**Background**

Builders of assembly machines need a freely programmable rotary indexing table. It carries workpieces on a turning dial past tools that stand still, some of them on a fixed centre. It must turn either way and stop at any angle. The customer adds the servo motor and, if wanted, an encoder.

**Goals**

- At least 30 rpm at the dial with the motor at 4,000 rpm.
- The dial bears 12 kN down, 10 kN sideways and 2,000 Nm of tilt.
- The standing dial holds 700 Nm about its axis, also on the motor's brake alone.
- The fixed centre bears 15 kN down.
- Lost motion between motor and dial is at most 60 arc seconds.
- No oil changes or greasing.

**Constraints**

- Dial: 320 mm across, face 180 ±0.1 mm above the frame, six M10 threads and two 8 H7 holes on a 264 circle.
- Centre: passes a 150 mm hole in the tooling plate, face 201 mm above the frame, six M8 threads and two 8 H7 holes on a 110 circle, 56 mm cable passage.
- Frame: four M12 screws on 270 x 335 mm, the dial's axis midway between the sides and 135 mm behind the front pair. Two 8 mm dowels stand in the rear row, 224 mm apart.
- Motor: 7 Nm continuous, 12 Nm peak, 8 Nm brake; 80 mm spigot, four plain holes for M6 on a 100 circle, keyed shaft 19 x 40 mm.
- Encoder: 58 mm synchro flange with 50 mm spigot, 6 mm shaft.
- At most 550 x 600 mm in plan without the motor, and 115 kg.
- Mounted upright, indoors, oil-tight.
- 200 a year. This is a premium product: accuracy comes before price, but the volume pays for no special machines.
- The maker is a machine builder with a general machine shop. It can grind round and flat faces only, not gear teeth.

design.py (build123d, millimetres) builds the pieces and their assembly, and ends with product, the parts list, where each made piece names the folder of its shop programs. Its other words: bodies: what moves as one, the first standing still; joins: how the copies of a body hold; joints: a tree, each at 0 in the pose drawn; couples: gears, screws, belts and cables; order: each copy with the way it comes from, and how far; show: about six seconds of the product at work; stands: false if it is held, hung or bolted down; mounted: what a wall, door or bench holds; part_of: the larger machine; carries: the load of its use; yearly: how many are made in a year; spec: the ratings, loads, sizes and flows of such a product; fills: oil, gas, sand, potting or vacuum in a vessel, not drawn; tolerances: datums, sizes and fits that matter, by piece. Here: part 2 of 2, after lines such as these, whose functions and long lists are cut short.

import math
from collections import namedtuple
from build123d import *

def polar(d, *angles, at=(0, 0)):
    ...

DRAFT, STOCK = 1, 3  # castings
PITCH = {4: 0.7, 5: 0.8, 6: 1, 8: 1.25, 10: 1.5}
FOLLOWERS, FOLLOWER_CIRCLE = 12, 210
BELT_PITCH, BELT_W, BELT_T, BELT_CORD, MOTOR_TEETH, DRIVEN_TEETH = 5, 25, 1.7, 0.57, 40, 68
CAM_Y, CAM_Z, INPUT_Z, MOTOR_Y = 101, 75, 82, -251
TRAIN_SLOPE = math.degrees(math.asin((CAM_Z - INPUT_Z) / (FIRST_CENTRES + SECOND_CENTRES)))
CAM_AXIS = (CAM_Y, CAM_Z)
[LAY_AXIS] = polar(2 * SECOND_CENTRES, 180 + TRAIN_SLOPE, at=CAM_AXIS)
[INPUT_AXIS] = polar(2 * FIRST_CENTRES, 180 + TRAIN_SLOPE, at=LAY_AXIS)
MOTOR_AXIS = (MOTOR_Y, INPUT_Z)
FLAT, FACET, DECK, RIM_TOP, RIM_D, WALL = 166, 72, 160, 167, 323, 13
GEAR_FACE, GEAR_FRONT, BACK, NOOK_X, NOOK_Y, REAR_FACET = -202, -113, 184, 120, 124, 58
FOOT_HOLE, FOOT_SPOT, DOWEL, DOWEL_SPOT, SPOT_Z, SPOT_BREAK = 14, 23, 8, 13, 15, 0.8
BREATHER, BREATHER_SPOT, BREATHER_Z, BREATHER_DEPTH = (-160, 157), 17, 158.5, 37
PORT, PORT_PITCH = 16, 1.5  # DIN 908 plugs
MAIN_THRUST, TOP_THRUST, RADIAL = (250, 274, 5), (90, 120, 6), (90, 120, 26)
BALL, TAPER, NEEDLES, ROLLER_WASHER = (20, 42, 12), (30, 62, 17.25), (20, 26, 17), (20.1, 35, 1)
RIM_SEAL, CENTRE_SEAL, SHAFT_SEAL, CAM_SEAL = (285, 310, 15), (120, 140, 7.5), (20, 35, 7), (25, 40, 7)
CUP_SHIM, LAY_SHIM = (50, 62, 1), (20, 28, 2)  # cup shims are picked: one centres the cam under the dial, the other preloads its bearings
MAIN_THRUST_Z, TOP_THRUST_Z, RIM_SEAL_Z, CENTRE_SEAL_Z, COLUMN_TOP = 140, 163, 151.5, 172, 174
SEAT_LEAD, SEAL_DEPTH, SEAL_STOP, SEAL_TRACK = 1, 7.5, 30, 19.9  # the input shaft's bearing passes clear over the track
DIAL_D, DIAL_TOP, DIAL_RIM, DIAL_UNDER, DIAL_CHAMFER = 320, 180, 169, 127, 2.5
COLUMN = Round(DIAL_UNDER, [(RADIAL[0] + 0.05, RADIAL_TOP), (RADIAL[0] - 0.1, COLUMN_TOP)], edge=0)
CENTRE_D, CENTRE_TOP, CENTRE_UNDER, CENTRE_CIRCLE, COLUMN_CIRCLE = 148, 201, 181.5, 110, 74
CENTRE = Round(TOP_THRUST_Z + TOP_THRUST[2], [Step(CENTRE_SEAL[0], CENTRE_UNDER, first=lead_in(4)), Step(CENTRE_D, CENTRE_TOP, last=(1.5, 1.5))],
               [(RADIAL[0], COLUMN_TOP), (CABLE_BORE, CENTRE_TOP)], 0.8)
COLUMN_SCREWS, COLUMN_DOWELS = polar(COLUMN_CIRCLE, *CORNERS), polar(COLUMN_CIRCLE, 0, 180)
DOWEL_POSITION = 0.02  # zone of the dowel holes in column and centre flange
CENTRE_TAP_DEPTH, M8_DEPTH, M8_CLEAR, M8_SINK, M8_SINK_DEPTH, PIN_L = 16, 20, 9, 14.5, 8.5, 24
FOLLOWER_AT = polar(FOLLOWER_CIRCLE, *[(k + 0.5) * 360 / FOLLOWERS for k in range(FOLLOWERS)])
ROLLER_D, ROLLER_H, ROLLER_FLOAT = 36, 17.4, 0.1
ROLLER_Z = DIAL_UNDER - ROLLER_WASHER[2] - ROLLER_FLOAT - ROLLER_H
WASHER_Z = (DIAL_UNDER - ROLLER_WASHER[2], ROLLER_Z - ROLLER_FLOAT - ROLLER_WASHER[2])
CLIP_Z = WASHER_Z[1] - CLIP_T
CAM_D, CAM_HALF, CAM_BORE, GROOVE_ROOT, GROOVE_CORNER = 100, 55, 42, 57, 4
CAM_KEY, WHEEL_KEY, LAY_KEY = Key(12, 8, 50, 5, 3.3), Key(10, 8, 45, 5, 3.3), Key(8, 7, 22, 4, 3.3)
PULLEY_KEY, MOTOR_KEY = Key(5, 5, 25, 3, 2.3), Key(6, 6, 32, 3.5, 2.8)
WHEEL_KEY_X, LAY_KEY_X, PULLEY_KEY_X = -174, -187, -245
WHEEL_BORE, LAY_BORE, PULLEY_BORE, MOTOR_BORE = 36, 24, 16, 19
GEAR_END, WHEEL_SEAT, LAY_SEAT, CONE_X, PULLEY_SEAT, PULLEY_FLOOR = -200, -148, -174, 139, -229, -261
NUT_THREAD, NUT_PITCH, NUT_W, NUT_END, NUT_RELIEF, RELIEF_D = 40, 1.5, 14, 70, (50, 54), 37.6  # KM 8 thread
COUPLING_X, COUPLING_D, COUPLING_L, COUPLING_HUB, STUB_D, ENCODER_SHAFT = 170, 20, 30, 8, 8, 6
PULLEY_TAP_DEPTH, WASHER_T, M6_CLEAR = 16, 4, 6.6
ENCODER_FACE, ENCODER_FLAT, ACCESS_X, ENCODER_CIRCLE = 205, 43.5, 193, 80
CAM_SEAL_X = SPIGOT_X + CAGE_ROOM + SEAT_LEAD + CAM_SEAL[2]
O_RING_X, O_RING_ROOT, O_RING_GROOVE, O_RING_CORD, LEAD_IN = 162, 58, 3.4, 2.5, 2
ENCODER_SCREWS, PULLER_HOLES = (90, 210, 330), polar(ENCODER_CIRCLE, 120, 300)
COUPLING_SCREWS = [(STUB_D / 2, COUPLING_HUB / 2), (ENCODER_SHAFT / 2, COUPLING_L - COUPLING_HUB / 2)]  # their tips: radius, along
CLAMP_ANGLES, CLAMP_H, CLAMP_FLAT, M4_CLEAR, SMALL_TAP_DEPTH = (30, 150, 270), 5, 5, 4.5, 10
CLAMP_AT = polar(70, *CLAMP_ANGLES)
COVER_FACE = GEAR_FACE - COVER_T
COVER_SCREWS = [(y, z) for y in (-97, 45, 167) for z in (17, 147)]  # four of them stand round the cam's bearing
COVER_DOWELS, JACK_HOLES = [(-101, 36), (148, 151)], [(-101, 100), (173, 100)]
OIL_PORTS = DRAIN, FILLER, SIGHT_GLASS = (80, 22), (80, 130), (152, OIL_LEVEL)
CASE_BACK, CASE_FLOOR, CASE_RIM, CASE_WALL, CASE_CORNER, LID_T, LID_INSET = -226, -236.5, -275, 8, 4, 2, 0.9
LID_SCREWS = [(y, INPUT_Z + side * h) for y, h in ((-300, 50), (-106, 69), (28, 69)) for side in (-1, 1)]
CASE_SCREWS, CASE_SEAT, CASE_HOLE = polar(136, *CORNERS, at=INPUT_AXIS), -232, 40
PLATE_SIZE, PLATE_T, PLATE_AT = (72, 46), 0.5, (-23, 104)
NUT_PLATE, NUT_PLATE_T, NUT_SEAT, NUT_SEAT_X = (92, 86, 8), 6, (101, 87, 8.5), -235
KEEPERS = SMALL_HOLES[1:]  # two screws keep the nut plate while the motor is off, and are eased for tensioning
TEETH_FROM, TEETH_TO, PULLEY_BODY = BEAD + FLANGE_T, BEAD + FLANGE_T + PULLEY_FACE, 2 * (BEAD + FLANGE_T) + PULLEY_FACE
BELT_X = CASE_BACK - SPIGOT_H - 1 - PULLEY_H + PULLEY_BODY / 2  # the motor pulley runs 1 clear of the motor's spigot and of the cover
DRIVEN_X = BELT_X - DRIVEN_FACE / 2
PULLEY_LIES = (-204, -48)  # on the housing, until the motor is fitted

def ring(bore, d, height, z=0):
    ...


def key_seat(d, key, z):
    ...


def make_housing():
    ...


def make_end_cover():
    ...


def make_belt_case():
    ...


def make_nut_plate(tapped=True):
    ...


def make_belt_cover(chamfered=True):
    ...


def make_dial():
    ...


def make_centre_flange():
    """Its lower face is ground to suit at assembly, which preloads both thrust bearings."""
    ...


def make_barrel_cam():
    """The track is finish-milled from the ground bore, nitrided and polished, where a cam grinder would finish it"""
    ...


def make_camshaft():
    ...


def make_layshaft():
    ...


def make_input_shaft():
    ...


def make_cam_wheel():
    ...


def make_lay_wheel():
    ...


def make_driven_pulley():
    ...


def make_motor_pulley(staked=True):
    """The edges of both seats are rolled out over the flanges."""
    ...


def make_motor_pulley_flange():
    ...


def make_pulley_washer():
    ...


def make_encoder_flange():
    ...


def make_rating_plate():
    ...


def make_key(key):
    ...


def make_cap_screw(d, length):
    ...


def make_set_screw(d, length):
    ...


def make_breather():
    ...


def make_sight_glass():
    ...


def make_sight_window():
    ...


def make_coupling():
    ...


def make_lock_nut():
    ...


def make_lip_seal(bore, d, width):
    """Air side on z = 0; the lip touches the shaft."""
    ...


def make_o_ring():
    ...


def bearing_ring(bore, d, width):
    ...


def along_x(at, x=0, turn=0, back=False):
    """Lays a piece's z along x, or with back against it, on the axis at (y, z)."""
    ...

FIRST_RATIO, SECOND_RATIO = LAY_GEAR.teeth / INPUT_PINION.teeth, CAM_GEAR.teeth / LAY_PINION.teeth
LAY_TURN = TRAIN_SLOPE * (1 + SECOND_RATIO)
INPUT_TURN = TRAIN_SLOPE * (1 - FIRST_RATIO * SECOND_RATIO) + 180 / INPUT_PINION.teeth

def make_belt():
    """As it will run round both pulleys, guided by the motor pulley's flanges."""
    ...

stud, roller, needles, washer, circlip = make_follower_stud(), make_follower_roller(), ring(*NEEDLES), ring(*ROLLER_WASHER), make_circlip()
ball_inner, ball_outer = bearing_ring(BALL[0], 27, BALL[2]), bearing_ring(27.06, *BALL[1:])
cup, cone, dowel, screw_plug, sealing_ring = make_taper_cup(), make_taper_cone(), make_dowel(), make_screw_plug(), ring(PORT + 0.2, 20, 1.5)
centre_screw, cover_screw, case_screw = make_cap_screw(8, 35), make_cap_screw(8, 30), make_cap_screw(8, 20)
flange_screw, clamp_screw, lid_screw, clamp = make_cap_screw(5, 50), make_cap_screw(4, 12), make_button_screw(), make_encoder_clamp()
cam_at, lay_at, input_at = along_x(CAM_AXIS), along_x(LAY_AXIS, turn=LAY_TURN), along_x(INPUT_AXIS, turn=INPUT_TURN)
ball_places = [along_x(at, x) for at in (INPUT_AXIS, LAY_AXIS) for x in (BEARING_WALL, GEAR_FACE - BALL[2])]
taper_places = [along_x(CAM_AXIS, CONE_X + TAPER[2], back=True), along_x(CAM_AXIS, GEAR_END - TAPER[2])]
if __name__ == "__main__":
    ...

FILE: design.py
    pulley_at = Pos(*PULLEY_LIES, DECK) * Rot(0, 0, 180)
    plate_at = along_x(PLATE_AT, FLAT - (PLATE_AT[1] + STOCK) * math.tan(math.radians(DRAFT))) * Rot(-DRAFT, 0, 0)
    assembly = Compound(children=[
        Location() * make_housing(),  # Housing-1
        Location() * make_dial(),  # Dial-1
        Location() * make_centre_flange(),  # Centre flange-1
        *[Pos(*at, CENTRE_TOP - M8_SINK_DEPTH) * centre_screw for at in COLUMN_SCREWS],  # Centre screw
        *[Pos(*at, COLUMN_TOP - PIN_L / 2) * dowel for at in COLUMN_DOWELS],  # Dowel
        Pos(0, 0, MAIN_THRUST_Z) * ring(MAIN_THRUST[0] + 2, MAIN_THRUST[1], 1),  # Main thrust washer-1
        Pos(0, 0, MAIN_THRUST_Z + 1) * bearing_ring(MAIN_THRUST[0], MAIN_THRUST[1] - 1, MAIN_THRUST[2] - 1),  # Main thrust bearing-1
        Pos(0, 0, TOP_THRUST_Z) * ring(93, TOP_THRUST[1], 1),  # Top thrust washer-1
        Pos(0, 0, TOP_THRUST_Z + 1) * bearing_ring(TOP_THRUST[0], 119, TOP_THRUST[2] - 1),  # Top thrust bearing-1
        Pos(0, 0, DIAL_UNDER) * bearing_ring(RADIAL[0], 100, RADIAL[2]),  # Radial bearing inner ring-1
        Pos(0, 0, DIAL_UNDER) * bearing_ring(100.04, *RADIAL[1:]),  # Radial bearing outer ring-1
        Pos(0, 0, RIM_SEAL_Z + RIM_SEAL[2]) * Rot(180, 0, 0) * make_lip_seal(*RIM_SEAL),  # Rim seal-1
        Pos(0, 0, CENTRE_SEAL_Z + CENTRE_SEAL[2]) * Rot(180, 0, 0) * make_lip_seal(*CENTRE_SEAL),  # Centre seal-1
        *[Pos(*at) * stud for at in FOLLOWER_AT],  # Follower stud
        *[Pos(*at, ROLLER_Z) * roller for at in FOLLOWER_AT],  # Follower roller
        *[Pos(*at, ROLLER_Z + (ROLLER_H - NEEDLES[2]) / 2) * needles for at in FOLLOWER_AT],  # Needle cage
        *[Pos(*at, z) * washer for z in WASHER_Z for at in FOLLOWER_AT],  # Roller washer
        *[Pos(*at, CLIP_Z) * circlip for at in FOLLOWER_AT],  # Circlip
        cam_at * make_camshaft(),  # Camshaft-1
        cam_at * make_barrel_cam(),  # Barrel cam-1
        cam_at * key_seat(CAM_BORE, CAM_KEY, 0) * make_key(CAM_KEY),  # Cam key-1
        along_x(CAM_AXIS, CAM_HALF) * make_lock_nut(),  # Lock nut-1
        cam_at * make_cam_wheel(),  # Cam wheel-1
        cam_at * key_seat(WHEEL_BORE, WHEEL_KEY, WHEEL_KEY_X) * make_key(WHEEL_KEY),  # Wheel key-1
        along_x(CAM_AXIS, COUPLING_X) * make_coupling(),  # Encoder coupling-1
        *[Pos(COUPLING_X + x, CAM_Y, CAM_Z + r + 6) * make_set_screw(4, 6) for r, x in COUPLING_SCREWS],  # Set screw
        *[place * cup for place in taper_places],  # Taper bearing outer ring
        *[place * cone for place in taper_places],  # Taper bearing inner ring
        *[place * ring(*CUP_SHIM, -CUP_SHIM[2]) for place in taper_places],  # Preload shim
        lay_at * make_layshaft(),  # Layshaft-1
        lay_at * make_lay_wheel(),  # Lay wheel-1
        lay_at * key_seat(LAY_BORE, LAY_KEY, LAY_KEY_X) * make_key(LAY_KEY),  # Lay key-1
        along_x(LAY_AXIS, GEAR_FACE) * ring(*LAY_SHIM),  # Lay shim-1
        input_at * make_input_shaft(),  # Input shaft-1
        *[place * ball_inner for place in ball_places],  # Ball bearing inner ring
        *[place * ball_outer for place in ball_places],  # Ball bearing outer ring
        along_x((0, 0), GEAR_FACE) * make_end_cover(),  # End cover-1
        *[along_x(at, GEAR_FACE - PIN_L / 2) * dowel for at in COVER_DOWELS],  # Dowel
        *[along_x(at, COVER_FACE + M8_SINK_DEPTH, back=True) * cover_screw for at in COVER_SCREWS],  # Cover screw
        along_x(INPUT_AXIS, COVER_FACE + SEAL_DEPTH - SHAFT_SEAL[2]) * make_lip_seal(SEAL_TRACK, *SHAFT_SEAL[1:]),  # Shaft seal-1
        along_x(CAM_AXIS, CAM_SEAL_X, back=True) * make_lip_seal(*CAM_SEAL),  # Camshaft seal-1
        *[along_x(at, COVER_FACE, back=True) * sealing_ring for at in OIL_PORTS],  # Sealing ring
        *[along_x(at, COVER_FACE - 1.5, back=True) * screw_plug for at in (DRAIN, FILLER)],  # Screw plug
        Pos(ACCESS_X, CAM_Y + ENCODER_FLAT, CAM_Z) * Rot(-90, 0, 0) * screw_plug,  # Screw plug-3
        along_x(SIGHT_GLASS, COVER_FACE - 1.5, back=True) * make_sight_glass(),  # Sight glass-1
        along_x(SIGHT_GLASS, COVER_FACE - 1.5, back=True) * make_sight_window(),  # Sight window-1
        Pos(*BREATHER, BREATHER_Z) * make_breather(),  # Breather-1
        along_x((0, 0)) * make_belt_case(),  # Belt case-1
        *[along_x(at, CASE_SEAT, back=True) * case_screw for at in CASE_SCREWS],  # Case screw
        along_x((0, 0), NUT_SEAT_X - NUT_PLATE_T) * make_nut_plate(),  # Nut plate-1
        *[along_x(at, NUT_SEAT_X - NUT_PLATE_T, back=True) * clamp_screw for at in KEEPERS],  # Keeper screw
        input_at * Pos(0, 0, DRIVEN_X) * make_driven_pulley(),  # Driven pulley-1
        input_at * key_seat(PULLEY_BORE, PULLEY_KEY, PULLEY_KEY_X) * make_key(PULLEY_KEY),  # Pulley key-1
        along_x(INPUT_AXIS, PULLEY_FLOOR, back=True) * make_pulley_washer(),  # Pulley washer-1
        along_x(INPUT_AXIS, PULLEY_FLOOR - WASHER_T, back=True) * make_cap_screw(6, 16),  # Pulley screw-1
        along_x(INPUT_AXIS, BELT_X) * make_belt(),  # Belt-1
        along_x((0, 0), CASE_RIM - LID_T) * make_belt_cover(),  # Belt cover-1
        *[along_x(at, CASE_RIM - LID_T, back=True) * lid_screw for at in LID_SCREWS],  # Belt cover screw
        cam_at * make_encoder_flange(),  # Encoder flange-1
        along_x(CAM_AXIS, O_RING_X) * make_o_ring(),  # O-ring-1
        *[along_x(at, ENCODER_FACE) * flange_screw for at in polar(ENCODER_CIRCLE, *ENCODER_SCREWS, at=CAM_AXIS)],  # Flange screw
        *[cam_at * Pos(*at, ENCODER_FACE) * Rot(0, 0, a) * clamp for at, a in zip(CLAMP_AT, CLAMP_ANGLES)],  # Encoder clamp
        *[cam_at * Pos(*at, ENCODER_FACE + CLAMP_H) * clamp_screw for at in CLAMP_AT],  # Clamp screw
        plate_at * make_rating_plate(),  # Rating plate-1
        pulley_at * make_motor_pulley(),  # Motor pulley-1
        *[pulley_at * Pos(0, 0, z) * Rot(a, 0, 0) * make_motor_pulley_flange() for z, a in ((TEETH_FROM, 180), (TEETH_TO, 0))],  # Motor pulley flange
        pulley_at * Pos(0, -MOTOR_BORE / 2 - 10, PULLEY_BODY / 2) * Rot(90, 0, 0) * make_set_screw(6, 10),  # Pulley set screw-1
    ])


def made(name, material, finish, **more):
    return {name: {"folder": name.lower().replace(" ", "_"), "material": material, "finish": finish, **more}}


def bought(name, material="bearing steel 100Cr6", finish="ground steel", **more):
    return {"bought": name, "material": material, "finish": finish, **more}


def thread(male, d, pitch, start, end):
    return [{"male": male, "d": d, "pitch": pitch, "from": [0, 0, start], "to": [0, 0, end]}]


def column_joint(side, register):
    """The dowel holes over (side 1) or under the column's top, placed from that face and its register."""
    return {"datums": [[0, COLUMN_CIRCLE / 2, COLUMN_TOP], [0, register / 2, COLUMN_TOP - 2]],
            "features": [{"at": [*at, COLUMN_TOP + side * PIN_L / 4], "d": DOWEL, "size": "H7", "position": DOWEL_POSITION} for at in COLUMN_DOWELS]}


def copies(name, count):
    return [f"{name}-{k + 1}" for k in range(count)]


def put(names, way=None, travel=60):
    return {"put": [names] if isinstance(names, str) else names} | ({"from": way, "travel": travel} if way else {})


PAINT, BLACK = "#dcdcde paint", "blackened steel"
ABOVE, BELOW, LEFT, RIGHT, BEHIND = [0, 0, 1], [0, 0, -1], [-1, 0, 0], [1, 0, 0], [0, 1, 0]
EACH = range(1, FOLLOWERS + 1)
GEARING = FIRST_RATIO * SECOND_RATIO * FOLLOWERS
BELT_RATIO = DRIVEN_TEETH / MOTOR_TEETH

product = {
    "name": "NC rotary indexing table 320",
    "yearly": 200,
    "part_of": "assembly machine",
    "pieces": {
        **made("Housing", "cast iron", PAINT),
        **made("End cover", "cast iron", PAINT),
        **made("Belt case", "aluminium A356", PAINT),
        **made("Belt cover", "steel DC01", PAINT),
        **made("Dial", "steel C45", "ground steel"),
        **made("Centre flange", "steel C45", "ground steel"),
        **made("Follower stud", "case-hardening steel 16MnCr5", "ground steel"),
        **made("Follower roller", "case-hardening steel 16MnCr5", "ground steel"),
        **made("Barrel cam", "nitriding steel 31CrMoV9", "steel"),
        **made("Camshaft", "alloy steel 42CrMo4", "ground steel", threads=thread(True, NUT_THREAD, NUT_PITCH, NUT_RELIEF[1], NUT_END)),
        **made("Cam wheel", "alloy steel 42CrMo4", "steel"),
        **made("Layshaft", "alloy steel 42CrMo4", "steel"),
        **made("Lay wheel", "alloy steel 42CrMo4", "steel"),
        **made("Input shaft", "alloy steel 42CrMo4", "steel"),
        **made("Driven pulley", "steel C45", "steel"),
        **made("Motor pulley", "steel C45", "steel", set=True),
        **made("Motor pulley flange", "steel DC01", "zinc steel"),
        **made("Nut plate", "structural steel S355", BLACK),
        **made("Pulley washer", "steel C45", "zinc steel"),
        **made("Encoder flange", "aluminium 6061-T6", "aluminium"),
        **made("Encoder clamp", "stainless steel 303", "stainless steel"),
        **made("Rating plate", "aluminium 5052-H32", "aluminium"),
        **dict.fromkeys(("Main thrust washer", "Main thrust bearing"), bought("axial needle roller bearing 250 x 274 x 5 with washers")),  # made to order
        **dict.fromkeys(("Top thrust washer", "Top thrust bearing"), bought("axial needle roller bearing AXK 90120 with washers, 90 x 120 x 6")),
        **dict.fromkeys(("Radial bearing inner ring", "Radial bearing outer ring"), bought("needle roller bearing NKI 90/26 C2, 90 x 120 x 26")),  # its seats preload it
        **dict.fromkeys(("Taper bearing inner ring", "Taper bearing outer ring"), bought("taper roller bearing ISO 355 30206")),
        **dict.fromkeys(("Ball bearing inner ring", "Ball bearing outer ring"), {"bought": "BEARING 6004"}),
        "Needle cage": bought("needle roller bearing K 20 x 26 x 17, rollers and cage", grams=17),
        "Roller washer": bought("hardened thrust washer AS 2035, 20 x 35 x 1", "spring steel"),
        "Circlip": bought("shaft circlip DIN 471 20 x 1.2, groove 19 x 1.3", "spring steel", BLACK, flexible=True),
        "Encoder coupling": bought("bellows coupling 20 x 30, bores 8 and 6, set screws", "stainless steel 304", "stainless steel", grams=35, threads=[
            {"male": False, "d": 4, "pitch": PITCH[4], "from": [0, COUPLING_D / 2, z], "to": [0, r, z]} for r, z in COUPLING_SCREWS]),
        **{name: bought("rotary shaft seal %g x %g x %g, type A, nbr" % size, "rubber NBR", "black rubber")
           for name, size in (("Rim seal", RIM_SEAL), ("Centre seal", CENTRE_SEAL), ("Shaft seal", SHAFT_SEAL), ("Camshaft seal", CAM_SEAL))},
        **{name: bought("parallel key DIN6885 A %g x %g x %g, steel C45" % key[:3], "steel C45")
           for name, key in (("Cam key", CAM_KEY), ("Wheel key", WHEEL_KEY), ("Lay key", LAY_KEY), ("Pulley key", PULLEY_KEY))},
        "Preload shim": bought("shim ring DIN 988 50 x 62 x 1", "spring steel"),
        "Lay shim": bought("shim ring DIN 988 20 x 28 x 2", "spring steel"),
        "Lock nut": bought("precision lock nut M40 x 1.5, 58 x 14, radial screws", "steel C45", threads=thread(False, NUT_THREAD, NUT_PITCH, 0, NUT_W)),
        "Screw plug": bought("screw plug DIN908 M16x1.5, steel, hexagon socket 8", "mild steel S235", "zinc steel", threads=thread(True, PORT, PORT_PITCH, 0, -12)),
        "Sight glass": bought("oil sight glass M16x1.5, hexagon 22", "brass C360", "brass", threads=thread(True, PORT, PORT_PITCH, 0, -10)),
        "Sight window": bought("oil sight glass M16x1.5, hexagon 22", "glass", "clear"),
        "Sealing ring": bought("flat sealing ring DIN 7603 16 x 20 x 1.5, copper, for M16", "copper", "copper"),
        "Breather": bought("breather plug M10x1, hexagon 11", "brass C360", PAINT, threads=thread(True, 10, 1, 0, -8)),
        "Belt": bought("timing belt round-tooth 5 mm, 25 wide, endless, 695 long, 139 teeth", "rubber", "black rubber", flexible=True),
        "O-ring": {"bought": "ORING 58x2.5", "material": "rubber NBR"},
        "Dowel": {"bought": "ISO2338 8x24"},
        "Centre screw": {"bought": "ISO4762 M8x35"},
        "Cover screw": {"bought": "ISO4762 M8x30"},
        "Case screw": {"bought": "ISO4762 M8x20"},
        "Pulley screw": {"bought": "ISO4762 M6x16"},
        "Flange screw": {"bought": "ISO4762 M5x50", "finish": BLACK},
        "Clamp screw": {"bought": "ISO4762 M4x12", "finish": BLACK},
        "Keeper screw": {"bought": "ISO4762 M4x12", "finish": BLACK},
        "Set screw": {"bought": "ISO4026 M4x6", "finish": BLACK},
        "Pulley set screw": {"bought": "ISO4026 M6x10", "finish": BLACK},
        "Belt cover screw": {"bought": "ISO7380 M4x10"},
    },
    "tolerances": {"Housing": column_joint(-1, COLUMN.outside[-1][0]), "Centre flange": column_joint(1, CENTRE.inside[0][0])},
    "bodies": {  # each bearing's balls or rollers go with one of its rings
        "frame": ["Housing-1"],
        "input": ["Input shaft-1", "Ball bearing inner ring-1", "Ball bearing inner ring-2", "Driven pulley-1", "Pulley key-1", "Pulley washer-1", "Pulley screw-1"],
        "layshaft": ["Layshaft-1", "Ball bearing inner ring-3", "Ball bearing inner ring-4", "Lay wheel-1", "Lay key-1", "Lay shim-1"],
        "cam": ["Camshaft-1", "Barrel cam-1", "Cam key-1", "Lock nut-1", "Cam wheel-1", "Wheel key-1", "Encoder coupling-1",
                *copies("Set screw", 2), *copies("Taper bearing inner ring", 2)],
        "dial": ["Dial-1", "Main thrust bearing-1", "Top thrust washer-1", "Radial bearing outer ring-1", "Centre seal-1",
                 *copies("Follower stud", FOLLOWERS), *copies("Roller washer", 2 * FOLLOWERS), *copies("Circlip", FOLLOWERS)],
        **{f"roller {k}": [f"Follower roller-{k}", f"Needle cage-{k}"] for k in EACH},
    },
    "joins": [
        # Seals and m6 dowels are sold oversize, and drawn at their nominal size
        *[[stud, "Dial-1", "press"] for stud in copies("Follower stud", FOLLOWERS)],
        ["Cam wheel-1", "Camshaft-1", "press"], ["Lay wheel-1", "Layshaft-1", "press"],
        *[[piece, "Housing-1", "press"] for piece in ("Radial bearing inner ring-1", "Rim seal-1", *copies("Dowel", 4))],
        ["Radial bearing outer ring-1", "Dial-1", "press"], ["Centre seal-1", "Dial-1", "press"],
        *[[piece, "Camshaft-1", "press"] for piece in copies("Taper bearing inner ring", 2)],
        *[[f"Ball bearing inner ring-{k}", "Input shaft-1" if k < 3 else "Layshaft-1", "press"] for k in (1, 2, 3, 4)],
        ["Shaft seal-1", "End cover-1", "press"], ["Camshaft seal-1", "Encoder flange-1", "press"],
        *[["Motor pulley-1", flange, "stake"] for flange in copies("Motor pulley flange", 2)],
        ["Motor pulley-1", "Housing-1", "rests"], ["Motor pulley-1", "End cover-1", "rests"],
        ["Rating plate-1", "Housing-1", "glue"],
    ],
    "joints": [
        *[{"name": name, "type": "hinge", "on": "frame", "moves": name, "at": [GEAR_FACE, *at], "axis": RIGHT}
          for name, at in (("input", INPUT_AXIS), ("layshaft", LAY_AXIS), ("cam", CAM_AXIS))],
        {"name": "dial", "type": "hinge", "on": "frame", "moves": "dial", "at": [0, 0, MAIN_THRUST_Z], "axis": ABOVE},
        *[{"name": f"roller {k}", "type": "hinge", "on": "dial", "moves": f"roller {k}", "at": [*at, ROLLER_Z + ROLLER_H / 2], "axis": ABOVE}
          for k, at in zip(EACH, FOLLOWER_AT)],
    ],
    "couples": [
        {"follows": "layshaft", "drive": "input", "ratio": -1 / FIRST_RATIO, "between": ["Lay wheel-1", "Input shaft-1"]},
        {"follows": "cam", "drive": "layshaft", "ratio": -1 / SECOND_RATIO, "between": ["Cam wheel-1", "Layshaft-1"]},
        {"follows": "dial", "drive": "cam", "ratio": 1 / FOLLOWERS, "between": ["Follower roller-3", "Barrel cam-1"]},  # all twelve in turn
    ],
    "order": [
        put("Housing-1"),
        {"group": "camshaft", "steps": [
            put("Camshaft-1"), put(["Cam key-1", "Wheel key-1"], BEHIND), put("Barrel cam-1", RIGHT, 270),
            put("Lock nut-1", RIGHT, 160), put("Taper bearing inner ring-1", RIGHT, 80), put("Cam wheel-1", LEFT, 80), put("Taper bearing inner ring-2", LEFT)]},
        put("@camshaft", LEFT, 420),
        put("Taper bearing outer ring-1", RIGHT, 80), put("Preload shim-1", RIGHT), put("Encoder coupling-1", RIGHT), put(copies("Set screw", 2), ABOVE, 20),
        {"group": "encoder flange", "steps": [
            put("Encoder flange-1"), put("Camshaft seal-1", LEFT), put("O-ring-1", LEFT), put("Screw plug-3", BEHIND),
            put(copies("Encoder clamp", 3), RIGHT), put(copies("Clamp screw", 3), RIGHT)]},
        put("@encoder flange", RIGHT), put(copies("Flange screw", 3), RIGHT, 70),
        {"group": "input", "steps": [
            put("Input shaft-1"),
            put(["Ball bearing inner ring-1", "Ball bearing outer ring-1"], RIGHT), put(["Ball bearing inner ring-2", "Ball bearing outer ring-2"], LEFT)]},
        {"group": "layshaft", "steps": [
            put("Layshaft-1"), put("Lay key-1", [0, *polar(2, LAY_TURN)[0]]), put("Lay wheel-1", LEFT), put("Lay shim-1", LEFT),
            put(["Ball bearing inner ring-3", "Ball bearing outer ring-3"], RIGHT), put(["Ball bearing inner ring-4", "Ball bearing outer ring-4"], LEFT)]},
        {"group": "gears", "steps": [put("@layshaft"), put("@input", [0, *polar(2, 180 + TRAIN_SLOPE)[0]])]},  # they go in together, in mesh
        put("@gears", LEFT, 140),
        put(["Dowel-3", "Dowel-4"], LEFT), put("Taper bearing outer ring-2", LEFT),
        {"group": "end cover", "steps": [put("End cover-1"), put("Preload shim-2", RIGHT)]},
        put("@end cover", LEFT, 70), put(copies("Cover screw", 6), LEFT),
        put("Shaft seal-1", LEFT), put(copies("Sealing ring", 3), LEFT), put(copies("Screw plug", 2), LEFT), put(["Sight glass-1", "Sight window-1"], LEFT),
        put(["Main thrust washer-1", "Main thrust bearing-1"], ABOVE), put("Rim seal-1", ABOVE), put("Radial bearing inner ring-1", ABOVE),
        {"group": "dial", "steps": [
            put("Dial-1"), put("Radial bearing outer ring-1", BELOW), put(copies("Follower stud", FOLLOWERS), ABOVE, 90),
            put(copies("Roller washer", FOLLOWERS), BELOW), put(copies("Follower roller", FOLLOWERS), BELOW), put(copies("Needle cage", FOLLOWERS), BELOW),
            put(copies("Roller washer", 2 * FOLLOWERS)[FOLLOWERS:], BELOW), put(copies("Circlip", FOLLOWERS), BELOW)]},
        put("@dial", ABOVE, 80), put(["Top thrust washer-1", "Top thrust bearing-1"], ABOVE), put("Centre seal-1", ABOVE),
        put(["Dowel-1", "Dowel-2"], ABOVE), put("Centre flange-1", ABOVE), put(copies("Centre screw", 4), ABOVE),
        put("Pulley key-1", [0, *polar(2, INPUT_TURN)[0]]), put("Belt case-1", LEFT), put(copies("Case screw", 4), LEFT, 70),
        put("Nut plate-1", LEFT), put(copies("Keeper screw", 2), LEFT),
        put("Driven pulley-1", LEFT), put("Pulley washer-1", LEFT), put("Pulley screw-1", LEFT), put("Belt-1", LEFT),
        put("Belt cover-1", LEFT), put(copies("Belt cover screw", 6), LEFT), put("Breather-1", ABOVE), put("Rating plate-1", RIGHT),
        {"group": "motor pulley", "steps": [
            put("Motor pulley-1"), put("Motor pulley flange-1", BELOW), put("Motor pulley flange-2", ABOVE), put("Pulley set screw-1", BEHIND)]},
        put("@motor pulley", ABOVE),
    ],
    "show": [{"move": {"input": angle * GEARING}, "seconds": seconds} for angle, seconds in ((18, 1.2), (18, 0.6), (36, 1.2), (36, 0.6), (0, 2.4))],
    "carries": [{"on": ["Dial-1"], "newtons": 15000}],
    # One fill for life. Cam, gears and their bearings dip, and the cam carries oil to the followers.
    # The dial's three bearings and its two seals stand above the oil, and are packed with lithium EP2 grease
    "fills": [{"in": "Housing-1", "of": "mineral oil", "litres": 3.8}],
    "spec": {
        # The servo has the spigot, hole circle and shaft of size 80 B14, but plain holes: the threads are in the nut plate.
        "mates": [["Dial-1", "PCD 264"], ["Centre flange-1", "PCD 110"], ["Motor pulley-1", "keyed hub 19"], ["Nut plate-1", "PCD 100"],
                  ["Belt case-1", "IEC 80 B14 input", [CASE_BACK, *MOTOR_AXIS], RIGHT], ["Encoder flange-1", "encoder 58 synchro mount"],
                  ["Camshaft-1", "KM 8 thread"], ["End cover-1", "housing seat 6004"]],
        # The motor's 7 Nm, 12 at most, stand at the input shaft, after the belt
        "work": [{"drive": "input", "by": "motor", "out": "dial", "travel": 360 / GEARING, "newtons": 400000, "rated": 7000 * BELT_RATIO}],
        "loads": [{"on": "Dial-1", "newtons": 13000, "way": RIGHT}, {"on": "Centre flange-1", "newtons": 18000, "way": BELOW},
                  {"joint": "dial", "newton_metres": 800}, {"joint": "input", "newton_metres": 12 * BELT_RATIO}],
        "watts": 2900, "size": [493, 535, 204], "grams": 100000,
    },
    "stands": False,
    "mounted": ["Housing-1"],
}
